Dear all,

We rent handling equipment to machining plants and need a new overhead lift arm: a hand-guided manipulator that hangs under the ceiling, runs along a bay and carries the load on compressed air. We would take 300 a year. Every unit is taken down and rehung in another hall every year or two, and ceilings are never true.

It must lift 100 kg. The load's fixing point has to go from 0.6 m to 1.5 m above the floor, 2.8 m out from the middle of the travelling unit at every height and all the way round, without hoses winding up. The hook must reach 0.8 m into machine openings, ahead of the operator's controls. The operator also turns the empty hook arm about its horizontal axis and locks it at least every quarter turn. It must never turn over with a load on.

One person guides everything by hand, with 120 N at most. The full load should rise at 0.5 m/s. Operators will lean on whatever they hold, so allow 400 N there. If the air fails, the load must stay where it is.

The halls have M20 sockets in the ceiling steel, 3,500 mm above the floor, in two rows 1,600 mm apart and every 950 mm along. The steel carries 1,000 kg of equipment besides the load. One runway may be 5 m long and must give 2.2 m of travel. Dry air at 6 bar comes to the end wall, about a metre beyond the runway; a fault can raise it to 10 bar. Fitters must be able to lock the air off from the floor. There is no electricity in the bays.

We know you as a steel fabrication and machine shop. Please plan without castings or press dies; a simple forming tool is fine.

Regards,
Equipment purchasing

## Design

**What the load does to the arm**

The worst case is 100 kg on the hook with the arm stretched out. The hook is then 3.43 m from the slewing axis, so the load alone gives 981 N × 3.43 m = 3.4 kN m. The arm's own weight adds about 2.7 kN m (estimate), which makes 6 kN m in any direction. For lifting, the moving parts count as about 145 kg at the end of the lifting arm (estimate), so the drive carries 245 kg loaded and 145 kg empty.

**Two rails, because the arm wants to tip**

On a single beam with wheels 100 mm apart, 6 kN m would put 60 kN on the wheels. Two channel rails set the wheels 892 mm apart across and 1,180 mm along. With the arm pointing diagonally and all four wheels bearing, the worst one carries about 5.7 kN. If the frame were too stiff to twist, two wheels would carry everything and the worst would take 7.0 kN. The operator's lean, at up to 3.7 m from the wheels, adds 0.4 × 3.7 / 1.48 + 0.2 = 1.2 kN. Polyamide wheels of this size are rated at 6.9 kN, so I take steel ones rated at 9.8 kN. They are to be load-tested. The unloaded side lifts 2 mm and bears on the upper flange. Guide rollers at the corners run on the rail webs.

The rails hang on four 120 × 60 × 5 beams, whose shoes take M20 rods at the given sockets. The rods' nuts take out the ceiling's errors in height, and shims of 0 to 6 mm at the hangers set the rails straight and to gauge.

**Reach beyond the lifting arm**

A parallelogram keeps the tool upright. One parallelogram could cover the whole reach, but at 2.3 m long it would need 2.3 times the cylinder force, or a 222 mm bore at 5.5 bar. I make the lifting arms 1,000 mm and put a vertical elbow at their end, with a 1,300 mm outer arm. The head stays level, so reach beyond it adds nothing to the lifting torque.

With the outer arm straight ahead, the lower arm, a 90 × 90 × 4 tube, bends by 245 × 9.81 N × 1 m / 36.0 cm³ = 67 MPa. With the elbow turned the arms are twisted as well, and that pose is to be load-tested. The arms swing from −29° to +45°. At +45° the head passes 47 mm under the trolley.

**A balance that holds at every height**

The cylinder stands behind the column and pushes the arm's 260 mm tail down. Pinned straight to the tail, it would lean 4° at the top. Its lever would be 196 mm where 184 mm is right: 7% off, or 16 kg of false balance. So the rod drives a slide on a profile rail, and a roller on the tail runs in the slide's level slot. The slot passes only vertical force, and one pressure balances the whole stroke.

The force is 245 × 9.81 × 1,000 / 260 = 9.2 kN. A 150 mm bore gives 9.7 kN at 5.5 bar, which leaves 5% for seals and flow losses. I take 160 mm: 11.1 kN, 1.2 times the need. It balances at about 2.7 bar empty and 4.6 bar loaded. At the top the roller stands 71 mm off the cylinder's axis. That moment puts 9.2 × 71 / 240 = 2.7 kN on each rail carriage.

**Joints moved by hand**

No other axis has a drive, so each needs free bearings and enough shaft.

- **Slew:** two opposed 32016 taper roller bearings, 122 mm apart, see at most 6 / 0.122 = 49 kN. The 80 mm spindle bends by 6 kN m / 50.3 cm³ = 119 MPa.
- **Elbow:** two 32013 bearings. The load alone gives 2.24 kN m / 26.4 cm³ = 85 MPa in the spindle, and about 130 MPa with the arm's weight (estimate). A buffered pin ends the range at 300°.
- **Swivel:** two 32010 bearings, with four air passages between O-rings.
- **Roll:** two 32010 bearings. The load gives 893 N m / 12.3 cm³ = 73 MPa in the 50 mm shaft, and about 82 MPa with the crank (estimate). At 45 mm that would be 112 MPa, with a fatigue margin of only about 1.2. At 50 mm it is 1.2 × (50 / 45)³ = 1.6 (estimate).

The slew, elbow and roll shafts have a 5 or 6 mm blend at their most stressed shoulder. A chamfered ring spans it and seats the bearing. The fatigue margins of the slew and elbow spindles and of the swivel's grooved shaft are still to be worked out.

**A tool that reaches in and must not turn over**

The beam and crank put the hook 988 mm ahead of the swivel and 252 mm above the roll axis. Without that rise the load would reach only 1.42 m.

A load above the axis wants to turn the crank over. An index disc with eight holes locks it every 45°. With the crank on its side the load puts 981 N × 225 / 71 = 3.1 kN on the pin, or 27 MPa in shear. The pin has no knob. Its spring engages it, and air releases it only while the cylinder is at its empty balance and off the low stop.

**Holding without air or electricity**

All logic is pneumatic. A run signal passes a 4.8 bar pressure guard and the stop button. When it drops, a check valve on the cylinder traps the air, and brakes close on lift, slew and elbow. A 2:1 booster feeds them 8 bar from the reservoir, which is the closed column tube.

The lift brake clamps a sector with 9.6 kN at 140 mm radius: 2 × 0.4 × 9.6 × 0.14 = 1,075 N m against the load's 981 N m. Flow fuses shut if a hose bursts or a load slips off.

**Materials and making at 300 a year**

Without castings or dies, structure comes from stock. Most of it is S355.

- **Plates:** laser-cut, with holes drilled in jigs.
- **Arms and runway beams:** sawn tube; the lifting arms are coped on the mill for their bosses.
- **Steel bearing housings:** thick-walled tube, welded first and bored or ground after, so weld distortion does not reach the seats.
- **Roller axle and slot strips:** 42CrMo4, hardened and ground where they roll.
- **Caliper bodies and swivel housing:** machined aluminium.
- **Fork covers:** ABS, vacuum-formed over one raised tool, with 3° of draft.

Bearings, profile rail, wheels, seals, valves and buffers are bought.

**Hoses**

A coiled hose on a wire follows the trolley. A rotary union passes air to the column, so slewing is endless. The main line's hoses have 10 mm bore or more. The 4 mm pilot tubes run in a conduit along the lower arm, bare down through the hollow elbow spindle and inside the outer arm's pad, then in a second conduit to the swivel.

**Putting it up and looking after it**

Column, cylinder, arms and head are built as one unit. In the hall, beams go on the rods, then rails, trolley and end stops. The arm is bolted under the trolley with six M16, and the tool goes on last. Screws beside the fork's upper pin level the head.

For service the arm rests on its low stop and the dump valve on the wall is locked. Cylinder and brakes keep their air and are bled by hand before they are opened.

**Check against the brief**

- 100 kg at 6 bar: lifting force met, 11.1 kN against 9.2 kN. The trolley's wheels, and the arms with the elbow turned, are to be load-tested.
- Reach of 2.8 m at every height, all round: met clear of the end wall, 3.14 m at the top, where it is least.
- Load from 0.6 to 1.5 m: met, 0.48 to 1.68 m.
- 0.8 m into openings: met, 0.88 m ahead of the foremost control.
- Turning and locking the empty crank: met, every 45°. Never turning over with a load on: missed. If the crank is left between two holes, a load can turn it until the pin drops in; that and the release logic are to be tested. A valve on the pin must block the load balance until the pin is home; its place and its tubes have to be worked out. The release also takes a load under about 10 kg (0.2 bar) for an empty hook, so the hook needs a load sensor that bars it.
- 0.5 m/s: to be tested. It needs 130 mm/s at the piston, about 880 Nl/min.
- 120 N by hand: missed with the arm stretched out. At 1% rolling resistance the weight alone takes about 60 N to push along. The loaded arm stretched out across the rails presses 2 × 6 / 0.892 = 13.5 kN on the wheels, which would take 135 N. The steel wheels must roll at under 120 / 13,500 = 0.89%, with the drag of guide rollers and hose counted in, which is to be measured. The handwheel takes just over 90 N. Guiding the lift leaves 120 / 0.26 = 460 N for drag and balance error at the piston, also to be measured.
- 400 N lean: not fully shown. The handle tube sees 178 MPa of its 235 MPa yield strength and the wheel's spoke 152 of 355 MPa. What repeated leaning does to the tube's weld must be calculated. The handle clamp's grip is to be tested.
- Load stays if air fails: missed sideways, to be tested in height. The trolley and the swivel have no brake; each needs a spring-applied one. As the reservoir outlasts the supply, air from ahead of the trolley's non-return valve must hold the first open, and the run signal the second. Their force and room have to be worked out. The slew's and elbow's brakes grip only while their stored air lasts, so springs must close them instead.
- Runway: met, 4.4 m long with 2.56 m of travel, on the given sockets.
- 10 bar: met in the barrel (27 MPa hoop stress) and column (9 MPa), both of S355. Bought valves and hoses are to be checked.
- 1,000 kg hung: met by estimate at 700 kg. A piece-by-piece sum comes nearer 800 kg, so the first unit is weighed. The stretched-out arm also adds 6 / 1.6 = 3.8 kN to one row of sockets; the buyer must be asked what each socket may carry.
- No electricity, and lock-out from the floor: met, with air logic only and the dump valve 1.5 m up the wall.

Some weak spots remain. If a load slips off, the arm still jumps by about 0.4 m (estimate) on the trapped air. The lift brake depends on its pads: at a friction of 0.35 it holds only 941 N m. Nor can it hold arm and load together, 2.4 kN m, if the cylinder itself leaks. A spring-applied brake must grip the piston rod both ways, hold their 9.2 kN with margin and shut when the run signal drops or a flow fuse trips. It needs a hand release, or a hanging load could not be let down without air; its size, its room and the remaining jump have to be worked out. Folded right back and raised, the arms' foam pads meet.

**A load that can still fall, turn over or drift**

The model that follows doesn't have the pin valve, the hook's load sensor, the three new brakes and the spring-closed slew and elbow brakes yet. All hold up its release.

design.py (build123d, millimetres) builds the pieces and their assembly, and ends with product, the parts list, where each made piece names the folder of its shop programs. Its other words: bodies: what moves as one, the first standing still; joins: how the copies of a body hold; joints: a tree, each at 0 in the pose drawn; stops: copies that meet at the end of a range; loops: pins that close a linkage; couples: gears, screws, belts and cables; followers: pushed along until they touch; springs: their two ends; cables: drawn only; order: each copy with the way it comes from, and how far; show: about six seconds of the product at work; stands: false if it is held, hung or bolted down; mounted: what a wall, door or bench holds; yearly: how many are made in a year; spec: the ratings, loads, sizes and flows of such a product; drives: what moves each axis; tools: tool points with their payload; tolerances: datums, sizes and fits that matter, by piece. Part 1 of 6:

FILE: design.py
"""Overhead air-balanced manipulator: trolley, slewing column, parallelogram with slide drive, outer arm and a cranked tool for 100 kg."""
import functools
import math

from build123d import *

SLEW, LIFT, ELBOW, SWIVEL = 46, 34, -68, 57
HOOK_TURN, HOOK_TILT = -38, 10
LIFT_LOW, LIFT_HIGH = -29, 45  # as the stop nuts are set, which leaves 124 under the handwheel and 47 over the head; in a higher hall they and the limit valve are wound back to -37, for 1,300 of lift

# Main axes
PIVOT_Z, PIVOT_GAP = 2030, 260
ARM, TAIL, LINK_AT = 1000, 260, 250
ELBOW_U, OUTER_DROP = 145, 177
OUTER, NECK_DROP = 1300, 244
ROLL_DROP, HOOK_X = 738, 988

# Runway
RAIL_Z, RAIL_OUT, RAIL_MID = 3105, 490, 125
RAIL_L, RAIL_H, RAIL_W, RAIL_T = 4400, 120, 65, 9
HANGER_PITCH, HANGER_H, HANGER_T, HANGER_W, HANGER_FOOT, HANGER_BOLTS = 950, 195, 10, 80, 8, (50, 66)
RAIL_SHIM_T = 3  # shims of 0 to 6 set the rails straight, and to the trolley's gauge within 0.5
SHOE_T, SHOE_Y = 20, (470, 840)
BEAM_L, BEAM_W, BEAM_H = 1510, 60, 120
CEILING_ROD_Y, CEILING_ROD_L, CEILING_ROD_UP = 800, 360, 230
END_STOP_X, END_STOP_T, END_BOLTS = 2120, 10, (30, 56)
END_BUFFER_D, END_BUFFER_L, END_BUFFER_IN, STRIKER_T = 63, 63, 42, 8  # a pair takes the 150 J of the loaded trolley at 0.7 m/s
ANCHOR_X, ANCHOR_BOLT_X, ANCHOR_BOLT_Y, ANCHOR_UP, WIRE_Y = 2150, 28, 455, 28, 43
DUMP_AT = (3300, 950, 1500)  # the lock-out valve, on the hall's wall beyond the runway's end

# Trolley
FRAME_Z, FRAME_T, FRAME_L, FRAME_Y = 3092, 8, 1400, 418
CROSS_L, CROSS_X = 796, 290  # the beams end 2 short of the side members' root radius
END_BEAM_H, END_BEAM_W, END_BEAM_T = 80, 45, 6
CORNER_BOLT_X, CROSS_BOLT_X, FRAME_BOLT_Y = 672, 235, 377
SPARE_HOLE_D, SPARE_HOLE_X, SPARE_HOLE_Y, SPARE_BOLT_X = 9, (-500, -335, 0, 335, 500), 330, (-65, 65)
WEB_WINDOW, WEB_WINDOW_UP = (65, 35, 6), 52
PLATE_L, PLATE_W, PLATE_T = 520, 480, 20
PLATE_BOLT_X, PLATE_BOLT_Y = 222, (-212, -72, 72, 212)
WHEEL_X, WHEEL_D, WHEEL_W, WHEEL_HUB = 590, 100, 36, 48
ROLLER_D, ROLLER_Y, ROLLER_Z = 56, 452, 3163
HOLDER_W, HOLDER_H, HOLDER_T, HOLDER_Y = 70, 60, 4, (295, 474)
HOLDER_BOLT_Y, HOLDER_BOLT_Z = (315, 375), 3152  # their nuts lie on the flat of the end beam's web
PULLEY_X, PULLEY_Y, PULLEY_Z, PULLEY_D, PULLEY_HUB = 345, 25, 3185, 100, 36
PULLEY_BOLTS, PULLEY_BOLT_Z = (22, 45), 3155
INLET_Y, INLET_Z, INLET_BOLT_Z = 127, 3225, (3140, 3160)

# Slew
FLANGE_D, FLANGE_T, FLANGE_PCD = 300, 20, 256
SLEW_COLLAR_D, SLEW_COLLAR_T = 184, 10  # rests on the flange, and centres it in the centre plate
SLEW_OD, SLEW_DISC_Z, SLEW_DISC_D, SLEW_DISC_PCD = 168, 2932, 330, 146
SLEW_BEARING, SLEW_BEARING_Z = (80, 125, 29), (2953, 3075)  # 32016
SLEW_RING_D, SLEW_BLEND, SLEW_RING_H = 100, 6, 14  # a ring spans the blend at the spindle's shoulder and seats the lower cone
SLEW_TOP, CAP_T, CAP_PCD = 3123, 6, 205
UNION_PITCH, UNION_GAP, UNION_PORT = 52, 18, 64  # the union's body stands off the cap, so that a spanner reaches its rotor
DISC_T, DISC_HOLES, DISC_HOLE_D, DISC_HOLE_IN = 8, 12, 10.5, 15

# Column and fork
TOP_PLATE_Z, BASE_PLATE_Z, HEAVY_T = 2860, 2570, 25
COLUMN_D, COLUMN_T, OUTLET_Z = 152, 8, 2796
FORK_W, FORK_T, FORK_V, BASE_U = 160, 20, 95, 85
GUIDE_Z, GUIDE_W, GUIDE_T = 2060, 50, 20
GUIDE_STOCK, GUIDE_LEDGE, GUIDE_TIE_W, GUIDE_TIE_Z = 25, 3, 30, (2145, 2480)  # the brake sector swings between the ties
RUN_OUT = (702, 722)  # the groove in which the cutter leaves the rail's seat, 78 short of the top plate
LEVEL_W, LEVEL_T, LEVEL_BLOCK_U, LEVEL_SCREW_L = 60, 20, 35, 40  # the screws bear on the bar beside the upper pin
COVER_W, COVER_DEEP, COVER_T, COVER_TOP, COVER_POST_Z = 176, 55, 3, 560, 550
COVER_STUD_Z, COVER_HOOK_Z, COVER_HOOK_W, COVER_HOOK_T, COVER_HOOK_GAP = -55, -45, 30, 4, 10
HANGER_V, CYLINDER_PIN_Z = 80, 2872
STOP_U, STOP_V, STOP_Z, STOP_ROD_L, STOP_EYE_L = 200, 124, 2592, 550, 50  # at the top stop the rod has a lever of 142, 11 degrees before its dead centre
TRUNNION_D, TRUNNION_FLATS, BUFFER_SEAT_T = 72, 52, 8
LOW_BUFFER_D, LOW_BUFFER_T, HIGH_BUFFER_D, HIGH_BUFFER_T = 50, 25, 70, 18  # the lower one takes the 60 J of the loaded arm at 0.7 m/s in 6.5; the head would meet the trolley at 8.3
STAY_Z, STAY_T, CARRIER_V, CARRIER_T = (2640, 2760), 10, 185, 10
CALIPER_U = 10
LIMIT_U, LIMIT_Z, LIMIT_SCREW_V, LIMIT_SCREW_UP = -140, 2790, 12, 30  # the valve that the slide works at the low stop
LIMIT_LEAD, LIMIT_STROKE = 6, 15  # its stem is met 6 before the stop

# Lift brake: a sector on the upper arm, between a ram in the near fork plate and an anvil on the far one
SECTOR_R, SECTOR_T, SECTOR_V, SECTOR_ENDS = 166, 6, -81, (42, 137)
LIFT_PAD_R, LIFT_PAD_D, RAM_GAP, ANVIL_GAP, PAD_SHIM_T = 140, 50, 0.6, 0.3, 1.5  # the sector springs across the anvil's gap, which shims set
RAM_BORE, RAM_BODY_W, RAM_BODY_L, RAM_SCREW_PITCH = 125, 140, 44, 110  # 9.6 kN on two pads hold 1,075 N m, more than the rated load's 981

# Pivots
PIN_D, PIN_BORE, PIN_SCREW = 30, 30.04, 10  # ground h6 shafting in F7 bores
PIN_SHORT = 0.8  # pins end inside the stack that their washers clamp
PIN_PROUD = 1  # the cylinder's pin stands out of its hangers, so that its washers seat on its ends and leave the hangers free
SEAT_GRIP, BALL_GRIP = 0.04, 0.015  # P7 seats for cups and lip seals, M7 for sealed bearings
BUSH_GRIP, BUSH_PLAY = 0.04, 0.06  # ISO 3547 bushes are sold oversize for H7 seats and run on f7 bar; their mean play is drawn in their bore
PIVOT_BEARING, PIVOT_SPLIT, PIVOT_RECESS = (30, 62, 25), 46, 5  # BS2-2206-2RS, C0 60 kN against 28 kN at the head with the elbow turned
PIVOT_SHOULDER, BOSS_BORE, BOSS_GAP = 36, 56, 4
SEAL_LEAD, SEAL_RUN, SHIELD_T = 1.4, 4, 0.3  # the 20 degree lead-in of a sealing bore, and the sheet of a bearing's sealing ring
BOSS_D, ARM_W, ARM_T, COPE = 90, 90, 4, 20
HEAD_V, HEAD_T = 72, 10
LINK_W, LINK_PIN_D, LINK_SPIGOT, LINK_BOSS_D, LINK_BUSH = 70, 30, 25, 45, (30, 34, 24)
BUSH_FLANGE_D, BUSH_FLANGE_T = 42, 2
WASHER_D, WASHER_T = 40, 4
TAIL_T, TAIL_BEARING, AXLE_D, AXLE_PLAY = 15, (25, 52, 15), 36, 0.5  # 6205 NR
SNAP_RING_D, SNAP_RING_T, SNAP_RING_IN = 57.9, 1.1, 3.6  # ISO 464; the rings bear on the tail plates and locate the axle
TAIL_CLAMP_HOLES = [(-195, -85), (-40, -82)]  # under the pad
TAIL_TIE_HOLE, TAIL_TIE_L = (-200, -10), 88.5
PAD_L, PAD_T, PAD_ROOM, PAD_FROM, OUTER_PAD_FROM, STRAP_AT = 600, 25, 22, 295, 70, (70, 530)
SLEEVE_D, SLEEVE_L, SLEEVE_AT, OUTER_SLEEVE_AT = 28, 70, (450, 640), 735

# Cylinder and slide
CYLINDER_U, BORE, BARREL_D, ROD_D = -255, 160, 166, 35  # it lifts the rated load on plant air of 6 bar
CYLINDER_Z, CAP_W, CYLINDER_CAP_T, TIE_PITCH = 2302, 166, 12, 126
HEAD_BAND, HEAD_SPIGOT, BARREL_L, PISTON_T = 26, 16, 434, 36
HEAD_RING_D, HEAD_PORT_IN = 150, 20  # each head's O-ring, and the passage from its port to the bore
ROD_L, ROD_THREAD, ROD_SEAT = 443, 20, 24
EYE_BEARING, EYE_RING_W, EYE_BALL_D, EYE_FLOAT = (30, 47, 22), 18, 40.7, 2  # GE 30, ISO 12240-1; it floats on its pin, so the cylinder lines up with the slide
CUP_ROOT, CUP_Z, CUP_H = 150, 6, 7  # the piston's lip seal
SPINDLE_UP, SPINDLE_D, SPINDLE_FLAT = 70, 45, 16
SLIDE_V, SLIDE_T, SLIDE_BACK, SLIDE_FOOT, SLIDE_LEG = 50, 12, -310, -62, (-168, -112)
SLOT_U, SLOT_H, SLIDE_HOLE = (-290, -152), 50, (-205, 62)
STRIP_L, STRIP_H, STRIP_LIP, STRIP_PITCH, STRIP_SCREW_Z, GRIND_STOCK = 126, 25, 8, 90, 34, 0.2
PROFILE_L, PROFILE_W, PROFILE_PITCH, CARRIAGE_H, CARRIAGE_PITCH, CARRIAGE_AT = 700, 23, 60, 40, 35, (275, 515)  # size 25 profile rail
CARRIAGE_PLATE_H, CARRIAGE_PLATE_T, CARRIAGE_SCREW_PITCH = 110, 16, 76
GUARD_T, GUARD_R, GUARD_BACK, GUARD_UNDER = 3, 30, 0, (-255, -170)
BACK_PAD_Z, BOTTOM_PAD_U = -20, -222

# Brake caliper, from its cylinder's axis on the disc's underside
CALIPER_W, JAW_W, CALIPER_IN, CALIPER_TIE = 80, 40, 18, 64
CALIPER_Z, JAW_Z, JAW_GROOVE = (-40, -18, 32), (-12, 18), (20, 3)
PRONG_Z, PRONG_W, PRONG_BACK, PRONG_PLAY = (-17, -2), 69, -52, 0.25  # the carrier's prongs take the brake's torque from the jaw
CALIPER_FLOAT, CALIPER_END_PLAY, SHOULDER_D = 0.5, 0.3, 10  # it rises 0.5 with the disc's run-out, and sinks 1.5 with the pad's wear
BRAKE_BORE, BRAKE_CUP_D, BRAKE_CUP_L, BRAKE_PLATE_T = 63, 74, 68, 8
BRAKE_PAD_D, BRAKE_PAD_T, BRAKE_GAP, BRAKE_STEM = 30, 10, 0.8, 20
BRAKE_PISTON_Z, BRAKE_PISTON_T, CALIPER_SCREW_Z = -90, 22, -28
SPRING_D, SPRING_WIRE, SPRING_COILS, SPRING_FREE = 30, 2.5, 4, 42

# Head and elbow, from the head's lower pin
HEAD_R, HEAD_FRONT, HEAD_HIGH, DECK_T = 48, 215, 90, 12
ELBOW_OD, ELBOW_DISC_Z, ELBOW_DISC_D, ELBOW_DISC_PCD = 128, -99, 240, 114
ELBOW_BEARING, ELBOW_BEARING_Z = (65, 100, 23), (-78, 67)  # 32013
ELBOW_COLLAR_D, ELBOW_BLEND, ELBOW_RING_H = 80, 5, 14  # the spindle bends by 130 MPa at its shoulder; a ring spans the blend there and seats the cone
DISC_DOWEL_D, DISC_DOWEL_L = 8, 20  # three take the stop's and the brake's torque into the housing
STOP_PIN_R, STOP_PIN_AT = 145, -5  # turned so that the 300 degrees end at 145 on the control box's side
STOP_PIN_D, STOP_SPIGOT, STOP_HEAD_D, STOP_PIN_L = 28, 20, 40, 19
ELBOW_BUFFER_D, ELBOW_BUFFER_L = 76, 15  # it takes the 32 J of the loaded arm at 0.7 m/s in 10

# Outer arm, from the elbow's axis
OUTER_T, OUTER_R, OUTER_BACK, OUTER_FRONT, ELBOW_SPIGOT = 6, 12, -50, 782, 76
NECK_D, NECK_T, NECK_R = 76.1, 6.5, 190
NECK_FROM, NECK_UP, NECK_PLUG_X, PLUG_WELD_D = 570, 0.9, 600, 20  # the neck's tail bears on the tube's top wall, with a plug weld under the pad's strap

# Swivel, from its flange
SWIVEL_FLANGE_D, SWIVEL_PCD, SWIVEL_FLANGE_T, NECK_FLANGE_T = 150, 128, 28, 12
SWIVEL_D, SWIVEL_L, SWIVEL_BEARING, SWIVEL_BEARING_Z = 105, 148, (50, 80, 20), (-146, -40)  # 32010
GALLERY_Z, SEAL_Z = (-59, -75, -91, -107), (-51, -67, -83, -99, -115)
PORT_RELIEF = (0.8, 2.3, 4.5)  # depth, and half of its floor and of its mouth: the O-rings pass under the ports untouched
COLLAR_D, COLLAR_Z, OUTLET_DROP, PASSAGE_R = 76, (-180, -150), 165, 13
PORT_GUARD_H, PORT_GUARD_SCREWS, PORT_GUARD_GAP, ELBOW_TAIL = 25, (-45, -121), 20, 11

# Tool, from the swivel's flange
POST_W, POST_T, SOCKET_W, SOCKET_Z, SOCKET_CAP_T = 60, 5, 80, (-391, -278), 12
SOCKET_T, SOCKET_IN, SOCKET_R = 10, 60.6, 10.5
SOCKET_TONGUE_W, SOCKET_TONGUE_T = 44, 8
STUB_BOLT_Z, SOCKET_BOLT_Z, POST_BOSS_Z = (-200, -243), -345, -590
HANDLE_X, HANDLE_Y, HANDLE_Z, HANDLE_END, HANDLE_D, HANDLE_T, HANDLE_R = -25, -385, -432, -822, 28, 2.5, 50
CLAMP_PITCH, CLAMP_T = (72, 44), 8
HANDLE_COLLAR_Y, HANDLE_COLLAR_W, HANDLE_COLLAR_D, EAR_T, EAR_SCREW = (-120, -100), 20, 40, 8, 26
BUTTON_Z, BUTTON_PITCH, BUTTONS, BUTTON_X, BUTTON_STRIP_T, BUTTON_WALL = -500, 58, 5, 12, 6, 4
BUTTON_SCREW_X, BUTTON_SCREW_PITCH, BUTTON_INSET = 48, 26, 45  # the inset leaves 40 round the grip for a gloved hand
DIAL_X, DIAL_Y, DIAL_Z, DIAL_D = 21, -240, -356, 100
VALVE_BOX, VALVE_BOX_AT, VALVE_BOX_SCREWS = (125, 160, 225), (128, -297), (-45, 45)
SELECTOR_UP, INDICATOR_UP = 15, -25

# Roll, from the post's axis
HUB_D, HUB_X, ROLL_BEARING = 95, (-40, 75), (50, 80, 20)  # 32010
ROLL_RING_D, ROLL_BLEND, ROLL_RING_H = 65, 5, 8  # a ring spans the blend at the shaft's collar and seats the front cone
PLUNGER_DISC_D, INDEX_D, INDEX_T, INDEX_X = 195, 176, 12, -64
INDEX_R, INDEX_HOLES, INDEX_HOLE_D = 71, 8, 12.5  # the plunger's body clears the hub by 3.5
PLUNGER_D, PLUNGER_NOSE, PLUNGER_TIP, PLUNGER_PULL = 12, 18, 30, 11  # the nose ends 2 short of the index disc, and the pin goes 10 into it
SPOKE_T, SPOKE_LUG_T, SPOKE_SCREW_X = 10, 6, -100
HANDWHEEL_D, HANDWHEEL_TUBE, HANDWHEEL_T, HANDWHEEL_X, WHEEL_HUB_D, WHEEL_HUB_X = 500, 25, 2, -140, 60, (-150, -52)
KEY_X, KEY_L, KEY_W, KEYWAY_TO = -95, 40, 8, 18.3  # DIN 6885
BEAM_COLLAR_T, BEAM_SPIGOT = 12, 100  # the collar covers the beam's whole end with room for the fillet
BEAM_X, COUPLING_T, COUPLING_W, STUB_D, STUB_COLLAR_D = (90, 360), 35, 110, 45, 48
COTTER_D, COTTER_UP, COTTER_FLAT, COTTER_TAPER, COTTER_DRAW = 20, 23, 6.5, 3, 4  # a wedge, which its nut draws tight on the stub's flat
COTTER_HEAD_T, COTTER_HEAD_UP, COTTER_SPIGOT, COTTER_NOSE = 24, 6, 12, 25
TOOL_FLANGE_X, TOOL_BOLTS, CRANK_FLANGE_H, CRANK_RISE, WEB_T = 440, (76, 66), 118, 252, 20  # the web bears the load lying on its side too, at 82 MPa
TOP_RAIL_T, TOP_RAIL_END, TIP_X = 6, 1012, (879, 1007)
LOAD_BAR_L, SLING_L = 200, 100

# Control box on the column
BOX_W, BOX_H, BOX_D, BOX_T, BOX_U, BOX_Z = 380, 400, 135, 1.5, 20, 2700
DOOR_D, PANEL_T, BOX_BOLTS, HINGE_PITCH, DOOR_SCREW_X = 19, 6, (220, 240), 260, 155
GLAND_PLATE_W, GLAND_PLATE_PITCH = 70, 54
BOX_PLUG_D, BOX_PLUGS, BOX_FLOOR_SCREWS = 12, [(-138, 53), (-175, -4), (-175, -35)], [(-165, 105), (-145, 105), (70, 80), (70, 115)]
VALVES = {  # width, height, depth and place on the panel
    "Filter regulator": ((70, 170, 75), (-50, -40)),
    "Precision regulator": ((50, 90, 55), (40, 114)),
    "Relay valve": ((80, 90, 80), (100, 20)),
    "Shuttle valve": ((50, 50, 25), (-25, 140)),
    "Stop valve": ((50, 80, 65), (22, 20)),
    "Changeover valve": ((40, 80, 75), (143, 115)),
    "Pressure comparator": ((66, 70, 40), (-125, 0)),
    "Brake bleed": ((30, 50, 30), (110, -72)),
    "Brake valve": ((36, 80, 30), (50, -90)),
    "Brake booster": ((40, 110, 70), (-144, -105)),
}

UP, DOWN = (0, 0, 1), (0, 0, -1)
XP, XN, YP, YN = (1, 0, 0), (-1, 0, 0), (0, 1, 0), (0, -1, 0)
BOTH = (-1, 1)
PITCH = {4: 0.7, 5: 0.8, 6: 1, 8: 1.25, 10: 1.5, 12: 1.75, 16: 2, 20: 2.5}
FEATURES = []  # sections, profiles and holes of the piece last built: the table that its programs are written from


def sin(degrees):
    return math.sin(math.radians(degrees))


def cos(degrees):
    return math.cos(math.radians(degrees))


def circle_of(count, diameter, z=0, start=0):
    return [(diameter / 2 * cos(start + 360 * k / count), diameter / 2 * sin(start + 360 * k / count), z) for k in range(count)]


def grid(x_pitch, y_pitch, z=0):
    return [(i * x_pitch / 2, j * y_pitch / 2, z) for i in BOTH for j in BOTH]


def stop_span(lift):
    """From the link's upper pin to the trunnion of the stop rod."""
    return Vector(STOP_U - LINK_AT * cos(lift), 0, STOP_Z - PIVOT_Z - PIVOT_GAP - LINK_AT * sin(lift))


# Sizes that follow
WHEEL_Z = RAIL_Z + RAIL_T + WHEEL_D / 2
SHOE_Z = RAIL_Z + HANGER_H
SUPPLY_Z = RAIL_Z + RAIL_H + ANCHOR_UP
HANGERS = [RAIL_MID + (k - 1.5) * HANGER_PITCH for k in range(4)]
HANGER_BACK = RAIL_OUT + RAIL_SHIM_T + HANGER_T
BEAM_Z = FRAME_Z + FRAME_T
PLATE_Z = BEAM_Z + FRAME_T
HOLDER_X = FRAME_L / 2 + HOLDER_W / 2
STRIKER_X = FRAME_L / 2 + HOLDER_W
TRAVEL = END_STOP_X - END_BUFFER_L - STRIKER_X - STRIKER_T
FORK_BOSS_L, HEAD_BOSS_L = 2 * (FORK_V - BOSS_GAP), 2 * (HEAD_V - BOSS_GAP)
PIVOT_DEPTH = PIVOT_RECESS + PIVOT_BEARING[2]
COVER_KEY_WAY = (14, BOX_U, PIVOT_Z + COVER_POST_Z - BOX_Z)  # through panel, box and carrier to the far cover's screw
AXLE_END = FORK_BOSS_L / 2 + SNAP_RING_IN
LINK_BOSS_V = HEAD_V - BUSH_FLANGE_T - 0.5
FORK_OUT = FORK_V + FORK_T
CYLINDER_PIN_V = HANGER_V + FORK_T + PIN_PROUD
PROFILE_U = -BASE_U - GUIDE_T
CARRIAGE_U = PROFILE_U - CARRIAGE_H
PROFILE_HOLES = list(range(PROFILE_L % PROFILE_PITCH // 2, PROFILE_L, PROFILE_PITCH))
SLOT_MID = sum(SLOT_U) / 2
SLIDE_TOP = CARRIAGE_AT[1] + 70
LIMIT_TIP = PIVOT_Z - TAIL * sin(LIFT_LOW) + SLIDE_TOP - LIMIT_LEAD - LIMIT_Z
ANVIL_V = SECTOR_V + SECTOR_T / 2 + ANVIL_GAP + BRAKE_PAD_T + PAD_SHIM_T
RAM_NOSE = FORK_OUT + SECTOR_V - SECTOR_T / 2 - RAM_GAP - BRAKE_PAD_T
COTTER_ENDS = (-COUPLING_W / 2 - COTTER_DRAW, COUPLING_W / 2 + 18)
BARREL_Z = CYLINDER_Z + CYLINDER_CAP_T + HEAD_BAND
CYLINDER_TOP = BARREL_Z + BARREL_L + HEAD_BAND + CYLINDER_CAP_T
SLEW_CALIPER_R, ELBOW_CALIPER_R = SLEW_DISC_D / 2 - CALIPER_IN, ELBOW_DISC_D / 2 - CALIPER_IN
ELBOW_RANGE = 180 - math.degrees(math.asin((PRONG_W + ELBOW_BUFFER_D) / 2 / STOP_PIN_R))
ELBOW_ENDS = [STOP_PIN_AT + s * ELBOW_RANGE for s in BOTH]
OUTER_DISC_Z = OUTER_DROP + ELBOW_DISC_Z
ROLL_SHOULDER_X = BEAM_X[0] - BEAM_COLLAR_T
ROLL_BEARING_X = (HUB_X[0], ROLL_SHOULDER_X - ROLL_RING_H - SHIELD_T)  # their outer faces
BUTTON_LEVELS = [BUTTON_Z - k * BUTTON_PITCH for k in range(BUTTONS)]
BUTTON_SCREW_Z = [z + s * BUTTON_SCREW_PITCH / 2 for z in BUTTON_LEVELS for s in BOTH]
BUTTON_Y = HANDLE_Y + BUTTON_STRIP_T / 2 + BUTTON_INSET + 22.5
SPRING_L = CALIPER_Z[0] - BRAKE_PISTON_Z - BRAKE_PISTON_T
PORT_GUARD_X = SWIVEL_D / 2 + PORT_GUARD_GAP + 2
HOLDER_SLEEVE_L = HOLDER_W - 2 * HOLDER_T - 0.1
TRACK_Y = GRIND_STOCK - STRIP_H / 2
PASSAGE_ANGLES = (45, 135, 225, 315)


# Sketches and features
def outline(*corners):
    """A face through corners (x, y) or (x, y, radius)."""
    points = [Vector(*c[:2]) for c in corners]
    marks = []
    for k, corner in enumerate(corners):
        here = points[k]
        back, on = (points[k - 1] - here).normalized(), (points[(k + 1) % len(points)] - here).normalized()
        radius = corner[2] if len(corner) > 2 else 0
        half = math.radians(back.get_angle(on)) / 2
        run = radius / math.tan(half)
        marks.append((here + back * run, here + (back + on).normalized() * (radius / math.sin(half) - radius) if radius else None, here + on * run))
    return joined(marks)


def belt(*circles):
    """A face drawn anticlockwise round circles (x, y, radius); a negative radius is a hollow, 0 a corner."""
    normals = []
    for a, b in zip(circles, circles[1:] + circles[:1]):
        run = math.atan2(b[1] - a[1], b[0] - a[0])
        normals.append(run - math.acos((a[2] - b[2]) / math.dist(a[:2], b[:2])))
    marks = []
    for k, (x, y, radius) in enumerate(circles):
        first, last = normals[k - 1], normals[k]
        sweep = (last - first) % math.tau if radius > 0 else -((first - last) % math.tau)
        start, middle, end = (Vector(x + radius * math.cos(a), y + radius * math.sin(a)) for a in (first, first + sweep / 2, last))
        marks.append((start, middle if radius else None, end))
    return joined(marks)


def joined(marks):
    edges = []
    for (start, middle, end), following in zip(marks, marks[1:] + marks[:1]):
        if middle is not None:
            edges.append(Edge.make_three_point_arc(start, middle, end))
        if (following[0] - end).length > 1e-6:
            edges.append(Edge.make_line(end, following[0]))
    return Face(Wire(edges))


def rectangle(width, height, radius=0, x=0, y=0):
    return outline(*[(x + i * width / 2, y + j * height / 2, radius) for i, j in ((-1, -1), (1, -1), (1, 1), (-1, 1))])


def disc(diameter, x=0, y=0):
    return Face(Wire.make_circle(diameter / 2, Plane((x, y, 0))))


def hexagon(flats):
    return outline(*[p[:2] for p in circle_of(6, flats / cos(30))])


def raised(face, height, z=0, mode=Mode.ADD):
    extrude(face.moved(Pos(0, 0, z)), height, dir=UP, mode=mode)


def plate(face, thickness, *windows):
    FEATURES.append({"is": "plate", "thickness": thickness, "faces": (face, *windows)})
    raised(Face(face.outer_wire(), [w.outer_wire() for w in windows]), thickness)


def length_of(kind, length, start=0, **size):
    """A sawn length of a stock section, along z."""
    FEATURES.append({"is": "section", "section": {"type": kind, **size}, "from": start, "to": start + length})
    w, h, d, wall, r = (size.get(key, 0) for key in ("w", "h", "d", "wall", "r"))
    if kind in ("round", "tube"):
        face = Face(disc(d).outer_wire(), [disc(d - 2 * wall).outer_wire()] if wall else [])
    elif kind in ("rect", "box"):
        face = Face(rectangle(w, h, r).outer_wire(), [rectangle(w - 2 * wall, h - 2 * wall, r - wall).outer_wire()] if wall else [])
    elif kind == "angle":
        face = outline((0, 0), (w, 0), (w, wall), (wall, wall), (wall, h), (0, h))
    else:
        face = outline((-w / 2, 0), (w / 2, 0), (w / 2, h), (w / 2 - wall, h), (w / 2 - wall, wall), (wall - w / 2, wall), (wall - w / 2, h), (-w / 2, h))
    raised(face, length, start)


def stepped(start, steps, lead, side):
    """The corners (radius, z) of steps (diameter, up to z). Ends and shoulders get a lead-in; the lips of grooves stay square."""
    points, z = [], start
    for k, (d, end) in enumerate(steps):
        for at, way, beside in ((z, 1, k - 1), (end, -1, k + 1)):
            at_end = not 0 <= beside < len(steps)
            drop = 9 if at_end else side * (d - steps[beside][0]) / 2
            groove = not at_end and 0 < beside < len(steps) - 1 and side * (steps[2 * beside - k][0] - steps[beside][0]) > 0 and steps[beside][1] - steps[beside - 1][1] < 8
            size = (lead if at_end else min(drop, 0.5)) if d and drop > 0 and not groove else 0
            run = 4 * size if drop <= 0.5 else size
            points += [(d / 2 - side * size, at), (d / 2, at + way * run)][::way] if size else [(d / 2, at)]
        z = end
    return list(dict.fromkeys(points))


def sealing_bore(diameter, low, high, ports=()):
    """The corners (radius, z) of a bore that seals slide into: a lead-in at each end, and a relief round each port."""
    r, (depth, floor, mouth) = diameter / 2, PORT_RELIEF
    reliefs = [corner for z in sorted(ports) for corner in ((r, z - mouth), (r + depth, z - floor), (r + depth, z + floor), (r, z + mouth))]
    return [(r + SEAL_LEAD, low), (r, low + SEAL_RUN), *reliefs, (r, high - SEAL_RUN), (r + SEAL_LEAD, high)]


def turned(start, outside, inside=None, lead=1, sealing=()):
    """A turned body from z = start: outside and inside are steps (diameter, up to z). A sealing bore takes the place of the narrowest step."""
    skin = stepped(start, outside, lead, 1)
    hollow = stepped(start, inside or [(0, outside[-1][1])], lead, -1)
    if sealing:
        waist = [k for k, (r, _) in enumerate(hollow) if r <= sealing[0][0]]
        hollow[waist[0]:waist[-1] + 1] = sealing
    FEATURES.append({"is": "turned", "outside": skin, "inside": hollow})
    revolve(Face(Wire.make_polygon([(r, 0, z) for r, z in skin + hollow[::-1]])), Axis.Z)


def shoulder_root(shaft, z):
    """The inside corner of a turned shoulder."""
    return shaft.edges().filter_by(GeomType.CIRCLE).filter_by_position(Axis.Z, z - 0.1, z + 0.1).sort_by(SortBy.RADIUS)[0]


def drilled(d, points, depth, way=DOWN, **more):
    """Holes of diameter d from points along way. more: tap, pitch, blind, ream, countersink."""
    cutters = []
    for point in points:
        FEATURES.append({"is": "hole", "d": d, "at": tuple(point), "along": tuple(way), "depth": depth, **more})
        core = d - more.get("pitch", 0)
        floor = depth + 3 * more.get("pitch", 0)
        sink = more.get("countersink", d)
        shape = [(0, 0), (sink / 2, 0), (d / 2, (sink - d) / 2), (d / 2, depth)]
        shape += [(core / 2, depth), (core / 2, floor), (0, floor + 0.3 * core)] if more.get("blind") else [(0, depth)]
        section = Face(Wire.make_polygon([(r, 0, z) for r, z in dict.fromkeys(shape)]))
        cutters.append(Solid.revolve(section, 360, Axis.Z).moved(Plane(point, z_dir=way).location))
    add(cutters, mode=Mode.SUBTRACT)


def tapped(size, points, depth, way=DOWN, blind=False, pitch=None):
    drilled(size, points, depth, way, tap=size, pitch=pitch or PITCH[size], blind=blind)


def reamed(d, points, depth, way=DOWN):
    drilled(d, points, depth, way, ream=d)


def milled(face, depth, plane):
    """Takes away the face, drawn on the plane, to a depth below it."""
    extrude(face.moved(plane.location), depth, dir=-plane.z_dir, mode=Mode.SUBTRACT)


def folded(width, thickness, radius, *corners):
    """A strip that is bent at right angles, all one way. corners: its outer skin, anticlockwise in the xy plane; it is width wide along z."""
    FEATURES.append({"is": "folded", "width": width, "thickness": thickness, "radius": radius, "corners": corners})
    points = [Vector(*c) for c in corners]
    inward = [Vector(a.Y - b.Y, b.X - a.X).normalized() * thickness for a, b in zip(points, points[1:])]
    skin = [corners[0], *[(*c, radius + thickness) for c in corners[1:-1]], corners[-1]]
    inner = [(*tuple(points[0] + inward[0])[:2], 0), *[(*tuple(p + a + b)[:2], radius) for p, a, b in zip(points[1:], inward, inward[1:])], (*tuple(points[-1] + inward[-1])[:2], 0)]
    raised(outline(*skin, *inner[::-1]), width, -width / 2)


def tray(width, height, depth, thickness):
    """A sheet with four flanges bent up at a radius of one thickness, its corners open."""
    FEATURES.append({"is": "tray", "size": (width, height, depth), "thickness": thickness})
    bend = 2 * thickness
    raised(rectangle(width - 2 * bend, height - 2 * bend), thickness)
    for turn, half, run in ((0, width / 2, height), (90, height / 2, width), (180, width / 2, height), (270, height / 2, width)):
        flange = outline((half - bend, 0), (half, 0, bend), (half, depth), (half - thickness, depth), (half - thickness, thickness, thickness), (half - bend, thickness))
        wall = Solid.extrude(flange.moved(Pos(0, 0, bend - run / 2)), (0, 0, run - 2 * bend))
        add(wall.moved(Rot(0, 0, turn) * Rot(90, 0, 0)))


# Runway
def make_rail():
    with BuildPart() as rail:
        length_of("channel", RAIL_L, -RAIL_L / 2, w=RAIL_H, h=RAIL_W, wall=RAIL_T)
        drilled(11, [(0, 0, s * (END_STOP_X + x)) for s in BOTH for x in END_BOLTS], RAIL_T, YP)
        drilled(11, [(up, RAIL_T, x - RAIL_MID + along) for x in HANGERS for along, up, _ in grid(*HANGER_BOLTS)], RAIL_T, YN, countersink=22.4)  # flush, for the guide rollers
        for side in BOTH:
            tapped(8, [(side * RAIL_H / 2, RAIL_OUT - ANCHOR_BOLT_Y, s * (ANCHOR_X + ANCHOR_BOLT_X)) for s in BOTH], RAIL_T, (-side, 0, 0))
    return rail.part


def make_rail_hanger():
    foot = HANGER_FOOT + 8
    with BuildPart() as hanger:
        plate(outline((0, foot), (28, foot, 5), (HANGER_W, 60, 10), (HANGER_W, HANGER_H), (0, HANGER_H)), HANGER_T)
    return hanger.part


def make_hanger_plate():
    half, low, high = HANGER_W / 2, HANGER_FOOT - RAIL_H / 2, HANGER_H - RAIL_H / 2
    with BuildPart() as hanger:
        plate(outline((-half, low, 5), (half, low, 5), (half, high), (-half, high)), HANGER_T)
        drilled(11, grid(*HANGER_BOLTS, HANGER_T), HANGER_T)
    return hanger.part


def make_rail_shim():
    """Its slots open downward, so it drops in over the slackened screws."""
    half, high, roof = HANGER_W / 2, RAIL_H / 2 - HANGER_FOOT, HANGER_BOLTS[1] / 2 + 5.5
    slots = [(s * HANGER_BOLTS[0] / 2 + x, y, r) for s in BOTH for x, y, r in ((-6, -high, 2), (-6, roof, 5), (6, roof, 5), (6, -high, 2))]
    with BuildPart() as shim:
        plate(outline((-half, -high, 3), *slots, (half, -high, 3), (half, high, 3), (-half, high, 3)), RAIL_SHIM_T)
    return shim.part


def make_beam_shoe():
    """It is welded along both side walls of the beam, and carries the hanger and the ceiling rod's nuts."""
    first, last = SHOE_Y
    with BuildPart() as shoe:
        length_of("rect", last - first, first, w=HANGER_W, h=SHOE_T)
        drilled(22, [(0, SHOE_T / 2, CEILING_ROD_Y)], SHOE_T, YN)
    return shoe.part


def make_runway_beam():
    with BuildPart() as beam:
        length_of("box", BEAM_L, -BEAM_L / 2, w=BEAM_W, h=BEAM_H, wall=5, r=10)
    return beam.part


def make_end_stop():
    with BuildPart() as stop:
        length_of("angle", 80, -40, w=75, h=75, wall=END_STOP_T)
        drilled(11, [(x, 0, 0) for x in END_BOLTS], END_STOP_T, YP)
        tapped(10, [(0, END_BUFFER_IN, 0)], END_STOP_T, XP)
    return stop.part


def make_wire_anchor():
    with BuildPart() as anchor:
        length_of("angle", 2 * RAIL_OUT, -RAIL_OUT, w=50, h=50, wall=5)
        drilled(9, [(ANCHOR_BOLT_X, 0, s * ANCHOR_BOLT_Y) for s in BOTH], 5, YP)
        drilled(6.6, [(0, ANCHOR_UP, s * WIRE_Y) for s in BOTH], 5, XP)
        tapped(16, [(0, ANCHOR_UP, -INLET_Y)], 5, XP, pitch=1.5)
    return anchor.part


# Trolley. Its angles and parallel-flange channels have root radii of 10 and 8, which beam ends and nuts keep clear of; they are not drawn
def make_side_member():
    with BuildPart() as member:
        length_of("angle", FRAME_L, -FRAME_L / 2, w=65, h=100, wall=FRAME_T)
        drilled(13.5, [(FRAME_Y - FRAME_BOLT_Y, 0, s * x) for s in BOTH for x in (CORNER_BOLT_X, CROSS_BOLT_X)], FRAME_T, YP)
        drilled(20.5, [(0, WHEEL_Z - FRAME_Z, s * WHEEL_X) for s in BOTH], FRAME_T, XP)
        drilled(SPARE_HOLE_D, [(FRAME_Y - FRAME_BOLT_Y, 0, x) for x in SPARE_HOLE_X + SPARE_BOLT_X], FRAME_T, YP)
        milled(rectangle(*WEB_WINDOW), FRAME_T, Plane((0, WEB_WINDOW_UP, 0), x_dir=UP, z_dir=XN))
    return member.part


def make_end_beam():
    middle = BEAM_Z + END_BEAM_H / 2
    with BuildPart() as beam:
        length_of("channel", CROSS_L, -CROSS_L / 2, w=END_BEAM_H, h=END_BEAM_W, wall=END_BEAM_T)
        drilled(13.5, [(-END_BEAM_H / 2, FRAME_L / 2 - CORNER_BOLT_X, s * FRAME_BOLT_Y) for s in BOTH], END_BEAM_T, XP)
        drilled(11, [(HOLDER_BOLT_Z - middle, 0, s * y) for s in BOTH for y in HOLDER_BOLT_Y], END_BEAM_T, YP)
        tapped(6, [(z - middle, 0, -INLET_Y) for z in INLET_BOLT_Z], END_BEAM_T, YP)
        drilled(SPARE_HOLE_D, [(-END_BEAM_H / 2, FRAME_L / 2 - CORNER_BOLT_X, s * SPARE_HOLE_Y) for s in BOTH], END_BEAM_T, XP)
        drilled(SPARE_HOLE_D, [(INLET_BOLT_Z[1] - middle, 0, INLET_Y)], END_BEAM_T, YP)
    return beam.part


def make_cross_beam():
    with BuildPart() as beam:
        length_of("angle", CROSS_L, -CROSS_L / 2, w=100, h=75, wall=FRAME_T)
        drilled(13.5, [(CROSS_X - CROSS_BOLT_X, 0, s * FRAME_BOLT_Y) for s in BOTH] + [(CROSS_X - PLATE_BOLT_X, 0, y) for y in PLATE_BOLT_Y], FRAME_T, YP)
        tapped(8, [(0, PULLEY_BOLT_Z - BEAM_Z, PULLEY_Y - y) for y in PULLEY_BOLTS], FRAME_T, XP)
    return beam.part


def make_centre_plate():
    with BuildPart() as centre:
        plate(rectangle(PLATE_L, PLATE_W, 5), PLATE_T, disc(SLEW_COLLAR_D + 1))
        drilled(13.5, [(s * PLATE_BOLT_X, y, PLATE_T) for s in BOTH for y in PLATE_BOLT_Y], PLATE_T)
        drilled(17.5, circle_of(6, FLANGE_PCD, PLATE_T, 30), PLATE_T)
        tapped(6, circle_of(4, CAP_PCD, PLATE_T, 45), 12, blind=True)
    return centre.part


def make_slew_cap():
    with BuildPart() as cap:
        plate(disc(CAP_PCD + 18), CAP_T, disc(32))
        drilled(6.6, circle_of(4, CAP_PCD, CAP_T, 45), CAP_T)
        tapped(5, circle_of(2, UNION_PITCH, CAP_T), CAP_T)
    return cap.part


def make_roller_holder():
    first, last = HOLDER_Y
    with BuildPart() as holder:
        length_of("box", last - first, first, w=HOLDER_W, h=HOLDER_H, wall=HOLDER_T, r=8)
        drilled(11, [(-HOLDER_W / 2, HOLDER_BOLT_Z - ROLLER_Z, y) for y in HOLDER_BOLT_Y], HOLDER_W, XP)
        drilled(12.5, [(0, HOLDER_H / 2, ROLLER_Y)], HOLDER_H, YN)
    return holder.part


def make_striker_plate():
    first, last = HOLDER_Y
    with BuildPart() as striker:
        plate(rectangle(last - first, END_BUFFER_D + 9, 4, (first + last) / 2), STRIKER_T)
        drilled(11, [(y, HOLDER_BOLT_Z - ROLLER_Z, STRIKER_T) for y in HOLDER_BOLT_Y], STRIKER_T)
    return striker.part


def make_holder_sleeve():
    with BuildPart() as sleeve:
        length_of("tube", HOLDER_SLEEVE_L, -HOLDER_SLEEVE_L / 2, d=16, wall=2.5)
    return sleeve.part


def make_pulley_bracket():
    with BuildPart() as bracket:
        length_of("angle", 70, -20, w=60, h=80, wall=5)
        drilled(9, [(y, 0, 0) for y in PULLEY_BOLTS], 5, YP)
        drilled(10.5, [(0, PULLEY_X - CROSS_X, PULLEY_Z - PULLEY_BOLT_Z)], 5, XP)
    return bracket.part


def make_inlet_bracket():
    low = INLET_BOLT_Z[0]
    with BuildPart() as bracket:
        plate(outline((-18, -14, 3), (18, -14, 3), (18, INLET_Z - low + 18, 18), (-18, INLET_Z - low + 18, 18)), 6)
        drilled(6.6, [(0, z - low, 6) for z in INLET_BOLT_Z], 6)
        tapped(16, [(0, INLET_Z - low, 6)], 6, pitch=1.5)
    return bracket.part


# Slew
def make_slew_housing():
    low, (lower, upper), (_, seat, width) = SLEW_DISC_Z + DISC_T, SLEW_BEARING_Z, SLEW_BEARING
    top = PLATE_Z + SLEW_COLLAR_T - low
    with BuildPart() as housing:
        turned(0, [(SLEW_OD, PLATE_Z - low), (SLEW_COLLAR_D, top)], [(seat - SEAT_GRIP, lower + width - low), (seat - 11, upper - low), (seat - SEAT_GRIP, top)])
        tapped(8, circle_of(6, SLEW_DISC_PCD), 15, UP, blind=True)
    return housing.part


def make_slew_flange():
    with BuildPart() as flange:
        plate(disc(FLANGE_D), FLANGE_T, disc(SLEW_OD + 0.3))
        drilled(17.5, circle_of(6, FLANGE_PCD, FLANGE_T, 30), FLANGE_T)
    return flange.part


def brake_disc(face, diameter, bore, pcd, screw, first_hole=0):
    plate(face, DISC_T, disc(bore))
    drilled(DISC_HOLE_D, circle_of(DISC_HOLES, diameter - 2 * DISC_HOLE_IN, DISC_T, first_hole), DISC_T)
    drilled({6: 6.6, 8: 9}[screw], circle_of(6, pcd), DISC_T, UP, countersink=2.24 * screw)


def make_slew_disc():
    with BuildPart() as brake:
        brake_disc(disc(SLEW_DISC_D), SLEW_DISC_D, 106, SLEW_DISC_PCD, 8, 180 / DISC_HOLES)
    return brake.part

def make_slew_spindle():
    (lower, upper), (seat, _, width) = (z - TOP_PLATE_Z for z in SLEW_BEARING_Z), SLEW_BEARING
    top, shoulder = SLEW_TOP - TOP_PLATE_Z, lower - SLEW_RING_H
    with BuildPart() as spindle:
        turned(0, [(90, HEAVY_T), (SLEW_RING_D, shoulder), (seat, lower + width + 2), (seat - 1, upper - 2), (seat, upper + width - 4), (seat - 3.5, upper + width + 1), (seat, top)])
        fillet(shoulder_root(spindle, shoulder), SLEW_BLEND)
        drilled(14.5, [(0, 0, 0)], top / 2, UP)
        drilled(14.5, [(0, 0, top)], top / 2)
        tapped(16, [(0, 0, top)], 16, pitch=1.5)
    return spindle.part


def support_ring(seat, diameter, height, blend):
    """A ring that slides over a bearing's seat, with a chamfer that clears the blend at the shoulder."""
    bore, relief = seat / 2 + 0.025, blend + 0.2
    turned(0, [(diameter, height)], [(2 * bore, height)], lead=0.5, sealing=[(bore + relief, 0), (bore, relief), (bore, height - 0.5), (bore + 0.5, height)])


def make_slew_support_ring():  # the lip seal runs on it
    with BuildPart() as support:
        support_ring(SLEW_BEARING[0], SLEW_RING_D, SLEW_RING_H, SLEW_BLEND)
    return support.part


# Column
def make_top_plate():
    with BuildPart() as top:
        plate(outline((-165, -HANGER_V, 3), (BASE_U, -HANGER_V, 45), (BASE_U, HANGER_V, 45), (-165, HANGER_V, 3)), HEAVY_T, disc(90.3))
    return top.part


def make_cylinder_hanger():
    rise = CYLINDER_PIN_Z - TOP_PLATE_Z
    with BuildPart() as hanger:
        plate(belt((CYLINDER_U, rise, 32), (-165, -18, 5), (-60, -4, 4), (-60, HEAVY_T + 4, 4), (-185, 72, -40)), FORK_T)
        reamed(PIN_BORE, [(CYLINDER_U, rise, FORK_T)], FORK_T)
    return hanger.part


CALIPER_BLOCK_H = SLEW_DISC_Z + PRONG_Z[0] - TOP_PLATE_Z


def make_caliper_block():
    deep = SLEW_CALIPER_R - CALIPER_W / 2 - HANGER_V
    with BuildPart() as block:
        length_of("rect", 64, -32, w=CALIPER_BLOCK_H, h=deep)
        tapped(8, [(SLEW_DISC_Z + CALIPER_SCREW_Z - TOP_PLATE_Z - CALIPER_BLOCK_H / 2, deep / 2, s * JAW_W / 2) for s in BOTH], 16, YN, blind=True)
    return block.part


def make_column_tube():
    """Closed at both ends, it is the air reservoir."""
    low = BASE_PLATE_Z + HEAVY_T
    with BuildPart() as tube:
        length_of("tube", TOP_PLATE_Z - low, d=COLUMN_D, wall=COLUMN_T)
        tapped(16, [(COLUMN_D / 2, 0, OUTLET_Z - low)], COLUMN_T + 1, XN, pitch=1.5)
    return tube.part


def make_base_plate():
    with BuildPart() as base:
        plate(rectangle(2 * BASE_U, 2 * FORK_OUT, 3), HEAVY_T)
        tapped(12, [(0, 0, 0)], HEAVY_T, UP)  # drain of the reservoir
        for side in BOTH:
            tapped(6, [(0, side * FORK_OUT, PIVOT_Z + COVER_POST_Z - BASE_PLATE_Z)], 11, (0, -side, 0), blind=True)
    return base.part


def make_fork_plate():
    half, high, brake = FORK_W / 2, BASE_PLATE_Z - PIVOT_Z, PIVOT_GAP + LIFT_PAD_R
    with BuildPart() as fork:
        plate(outline((-half, -half, half), (half, -half, half), (half, high), (-half, high)), FORK_T, disc(PIN_D + 16, 0, PIVOT_GAP), disc(LIFT_PAD_D + 0.3, 0, brake))
        reamed(PIN_BORE, [(0, 0, FORK_T)], FORK_T)
        tapped(6, [(0, COVER_STUD_Z, FORK_T)], 11, blind=True)
        tapped(8, [(x, brake + y, FORK_T) for x, y, _ in grid(RAM_SCREW_PITCH, RAM_SCREW_PITCH)], 13, blind=True)
    return fork.part


def make_brake_anvil():
    with BuildPart() as anvil:
        turned(ANVIL_V, [(LIFT_PAD_D, FORK_OUT + 10)])
        tapped(10, [(0, 0, ANVIL_V)], 18, UP, blind=True)
    return anvil.part


def make_brake_sector():
    first, last = [(LIFT_PAD_R * cos(a), LIFT_PAD_R * sin(a), SECTOR_R - LIFT_PAD_R + 1) for a in SECTOR_ENDS]
    with BuildPart() as sector:
        plate(belt((0, 0, 60), first, (0, 0, SECTOR_R), last), SECTOR_T, disc(BOSS_D + 0.4))
    return sector.part


def make_limit_bracket():
    with BuildPart() as bracket:
        length_of("angle", 100, -GUIDE_W / 2, w=50, h=50, wall=5)
        drilled(6.6, [(0, LIMIT_SCREW_UP, s * LIMIT_SCREW_V) for s in BOTH], 5, XP)
        drilled(16.5, [(-BASE_U - GUIDE_STOCK - LIMIT_U, 0, SLIDE_V + SLIDE_T / 2)], 5, YP)
    return bracket.part


def make_levelling_bar():
    half = LEVEL_W / 2
    with BuildPart() as bar:
        plate(outline((-half, -half, half), (half, -half, half), (half, PIVOT_GAP + half, 10), (-half, PIVOT_GAP + half, 10)), LEVEL_T)
        reamed(PIN_BORE, [(0, z, LEVEL_T) for z in (0, PIVOT_GAP)], LEVEL_T)
    return bar.part


def make_levelling_block():
    with BuildPart() as block:
        length_of("rect", 20, w=40, h=25)
        tapped(12, [(0, 0, 20)], 20)
    return block.part


def cover_form(skin=0, below=0):
    """The cover's outside or, with no skin, the tool under it. The sides have 3 degrees of draft."""
    half = COVER_W / 2 - COVER_T + skin + below * math.tan(math.radians(3))
    foot = outline((-half, -half, half), (half, -half, half), (half, COVER_TOP + 40, 20), (-half, COVER_TOP + 40, 20))
    with BuildPart() as form:
        extrude(foot.moved(Pos(0, 0, -below)), COVER_DEEP + skin + below, dir=UP, taper=3)
        fillet(form.edges().group_by(Axis.Z)[-1], 4 + skin)
    return form.part


def make_fork_cover():
    outside, inside = cover_form(COVER_T), cover_form()
    with BuildPart() as cover:
        add(outside)
        add(inside, mode=Mode.SUBTRACT)
        split(bisect_by=Plane((0, COVER_TOP, 0), z_dir=YN))
        drilled(6.6, [(0, COVER_POST_Z, COVER_DEEP + COVER_T)], COVER_T)
    return cover.part


def make_hook_spacer():
    with BuildPart() as spacer:
        plate(rectangle(COVER_HOOK_W, 12, 2, y=COVER_HOOK_Z + 6), COVER_HOOK_GAP)
    return spacer.part


def make_cover_hook():
    """Its slot opens downward: the cover hangs on the stud, under the stud's head, while its screw is turned."""
    half, slot, roof, tip, top = COVER_HOOK_W / 2, 3.5, COVER_STUD_Z + 3.2, COVER_STUD_Z - 9, COVER_HOOK_Z + 12
    with BuildPart() as hook:
        plate(outline((-half, tip, 4), (-slot, tip, 4), (-slot, roof, 2), (slot, roof, 2), (slot, tip, 4), (half, tip, 4), (half, top, 2), (-half, top, 2)), COVER_HOOK_T)
    return hook.part


def make_guide_bar():
    """The rail's seat and the ledge that it lies against are milled on the welded column."""
    (seat, end), cut, back = RUN_OUT, GUIDE_STOCK - GUIDE_T, -GUIDE_STOCK / 2
    face = Plane((back, 0, seat / 2), x_dir=YP, z_dir=XN)
    with BuildPart() as bar:
        length_of("rect", TOP_PLATE_Z - GUIDE_Z, w=GUIDE_STOCK, h=GUIDE_W)
        milled(rectangle(GUIDE_W, end - seat), cut + 0.5, Plane((back, 0, (seat + end) / 2), x_dir=YP, z_dir=XN))
        milled(rectangle(GUIDE_W, seat), cut - GUIDE_LEDGE, face)
        milled(rectangle(GUIDE_W, seat, x=(GUIDE_W - PROFILE_W) / 2), cut, face)
        tapped(6, [(back + cut, 0, z) for z in PROFILE_HOLES], 11, XP, blind=True)
        tapped(6, [(back, s * LIMIT_SCREW_V, LIMIT_Z + LIMIT_SCREW_UP - GUIDE_Z) for s in BOTH], 13, XP, blind=True)
    return bar.part


def make_guide_tie():  # from fork plate to fork plate in front of the guide bar
    with BuildPart() as tie:
        length_of("rect", 2 * FORK_V, -FORK_V, w=GUIDE_TIE_W, h=GUIDE_TIE_W)
    return tie.part


def make_stop_cheek():
    x, y = STOP_U, STOP_Z - BASE_PLATE_Z
    with BuildPart() as cheek:
        plate(belt((20, 0, 0), (25, -50, 5), (100, -45, 10), (x, y, TRUNNION_FLATS / 2 - 1), (BASE_U, HEAVY_T + 5, 0), (BASE_U, 0, 0)), HEAVY_T)
        reamed(LINK_PIN_D, [(x, y, HEAVY_T)], HEAVY_T)
    return cheek.part


def make_box_stay():
    radius, half = COLUMN_D / 2 + 0.1, 60
    saddle = math.sqrt(radius ** 2 - half ** 2)
    marks = [(Vector(-half, saddle), Vector(0, radius), Vector(half, saddle)), *[(Vector(x, CARRIER_V), None, Vector(x, CARRIER_V)) for x in (half, -half)]]
    with BuildPart() as stay:
        plate(joined(marks), STAY_T)
    return stay.part


def make_box_carrier():
    with BuildPart() as carrier:
        plate(rectangle(BOX_BOLTS[0] + 30, BOX_BOLTS[1] + 30, 10), CARRIER_T, disc(*COVER_KEY_WAY))
        tapped(8, grid(*BOX_BOLTS, CARRIER_T), CARRIER_T)
    return carrier.part


# Parallelogram
def make_arm_tube():
    with BuildPart() as tube:
        length_of("box", ARM - 2 * COPE, COPE, w=ARM_W, h=ARM_W, wall=ARM_T, r=8)
        for d, z in ((BOSS_D, 0), (LINK_BOSS_D + 0.2, LINK_AT), (BOSS_D, ARM)):
            milled(disc(d), ARM_W, Plane((0, ARM_W / 2, z), z_dir=YP))
        drilled(6, [(-ARM_W / 2, 0, 150)], ARM_T, XP)
    return tube.part


def pivot_boss(length):
    seat, half = PIVOT_BEARING[1] - BALL_GRIP, length / 2
    with BuildPart() as boss:
        turned(-half, [(BOSS_D, half)], [(seat, PIVOT_DEPTH - half), (BOSS_BORE, half - PIVOT_DEPTH), (seat, half)])
    return boss.part


def make_fork_boss():
    return pivot_boss(FORK_BOSS_L)


def make_head_boss():
    return pivot_boss(HEAD_BOSS_L)


def ring(outside, bore, length, start=0):
    with BuildPart() as spacer:
        turned(start, [(outside, start + length)], [(bore, start + length)], lead=0.5)
    return spacer.part


def distance_tube(boss_length):
    """Its collar keeps it centred in the boss until the pin comes."""
    half = boss_length / 2 - PIVOT_DEPTH
    with BuildPart() as tube:
        turned(-half, [(PIVOT_SHOULDER, -10), (BOSS_BORE - 1, 10), (PIVOT_SHOULDER, half)], [(PIN_D + 0.3, half)], lead=0.5)
    return tube.part


def make_fork_distance_tube():
    return distance_tube(FORK_BOSS_L)


def make_head_distance_tube():
    return distance_tube(HEAD_BOSS_L)


def make_pivot_spacer():
    """It rides into the fork in the mouth of the boss, and spans the fork's levelling window. Forks are welded on a gauge 0.3 over the stack; the pin's end screws draw them shut."""
    thickness = PIVOT_RECESS + BOSS_GAP
    with BuildPart() as spacer:
        turned(0, [(PIVOT_SHOULDER, 1.5), (PIVOT_BEARING[1] - 1, thickness)], [(PIN_D + 0.3, thickness)], lead=0.5)
    return spacer.part


def make_pin_washer():
    return ring(WASHER_D, PIN_SCREW + 0.5, WASHER_T)
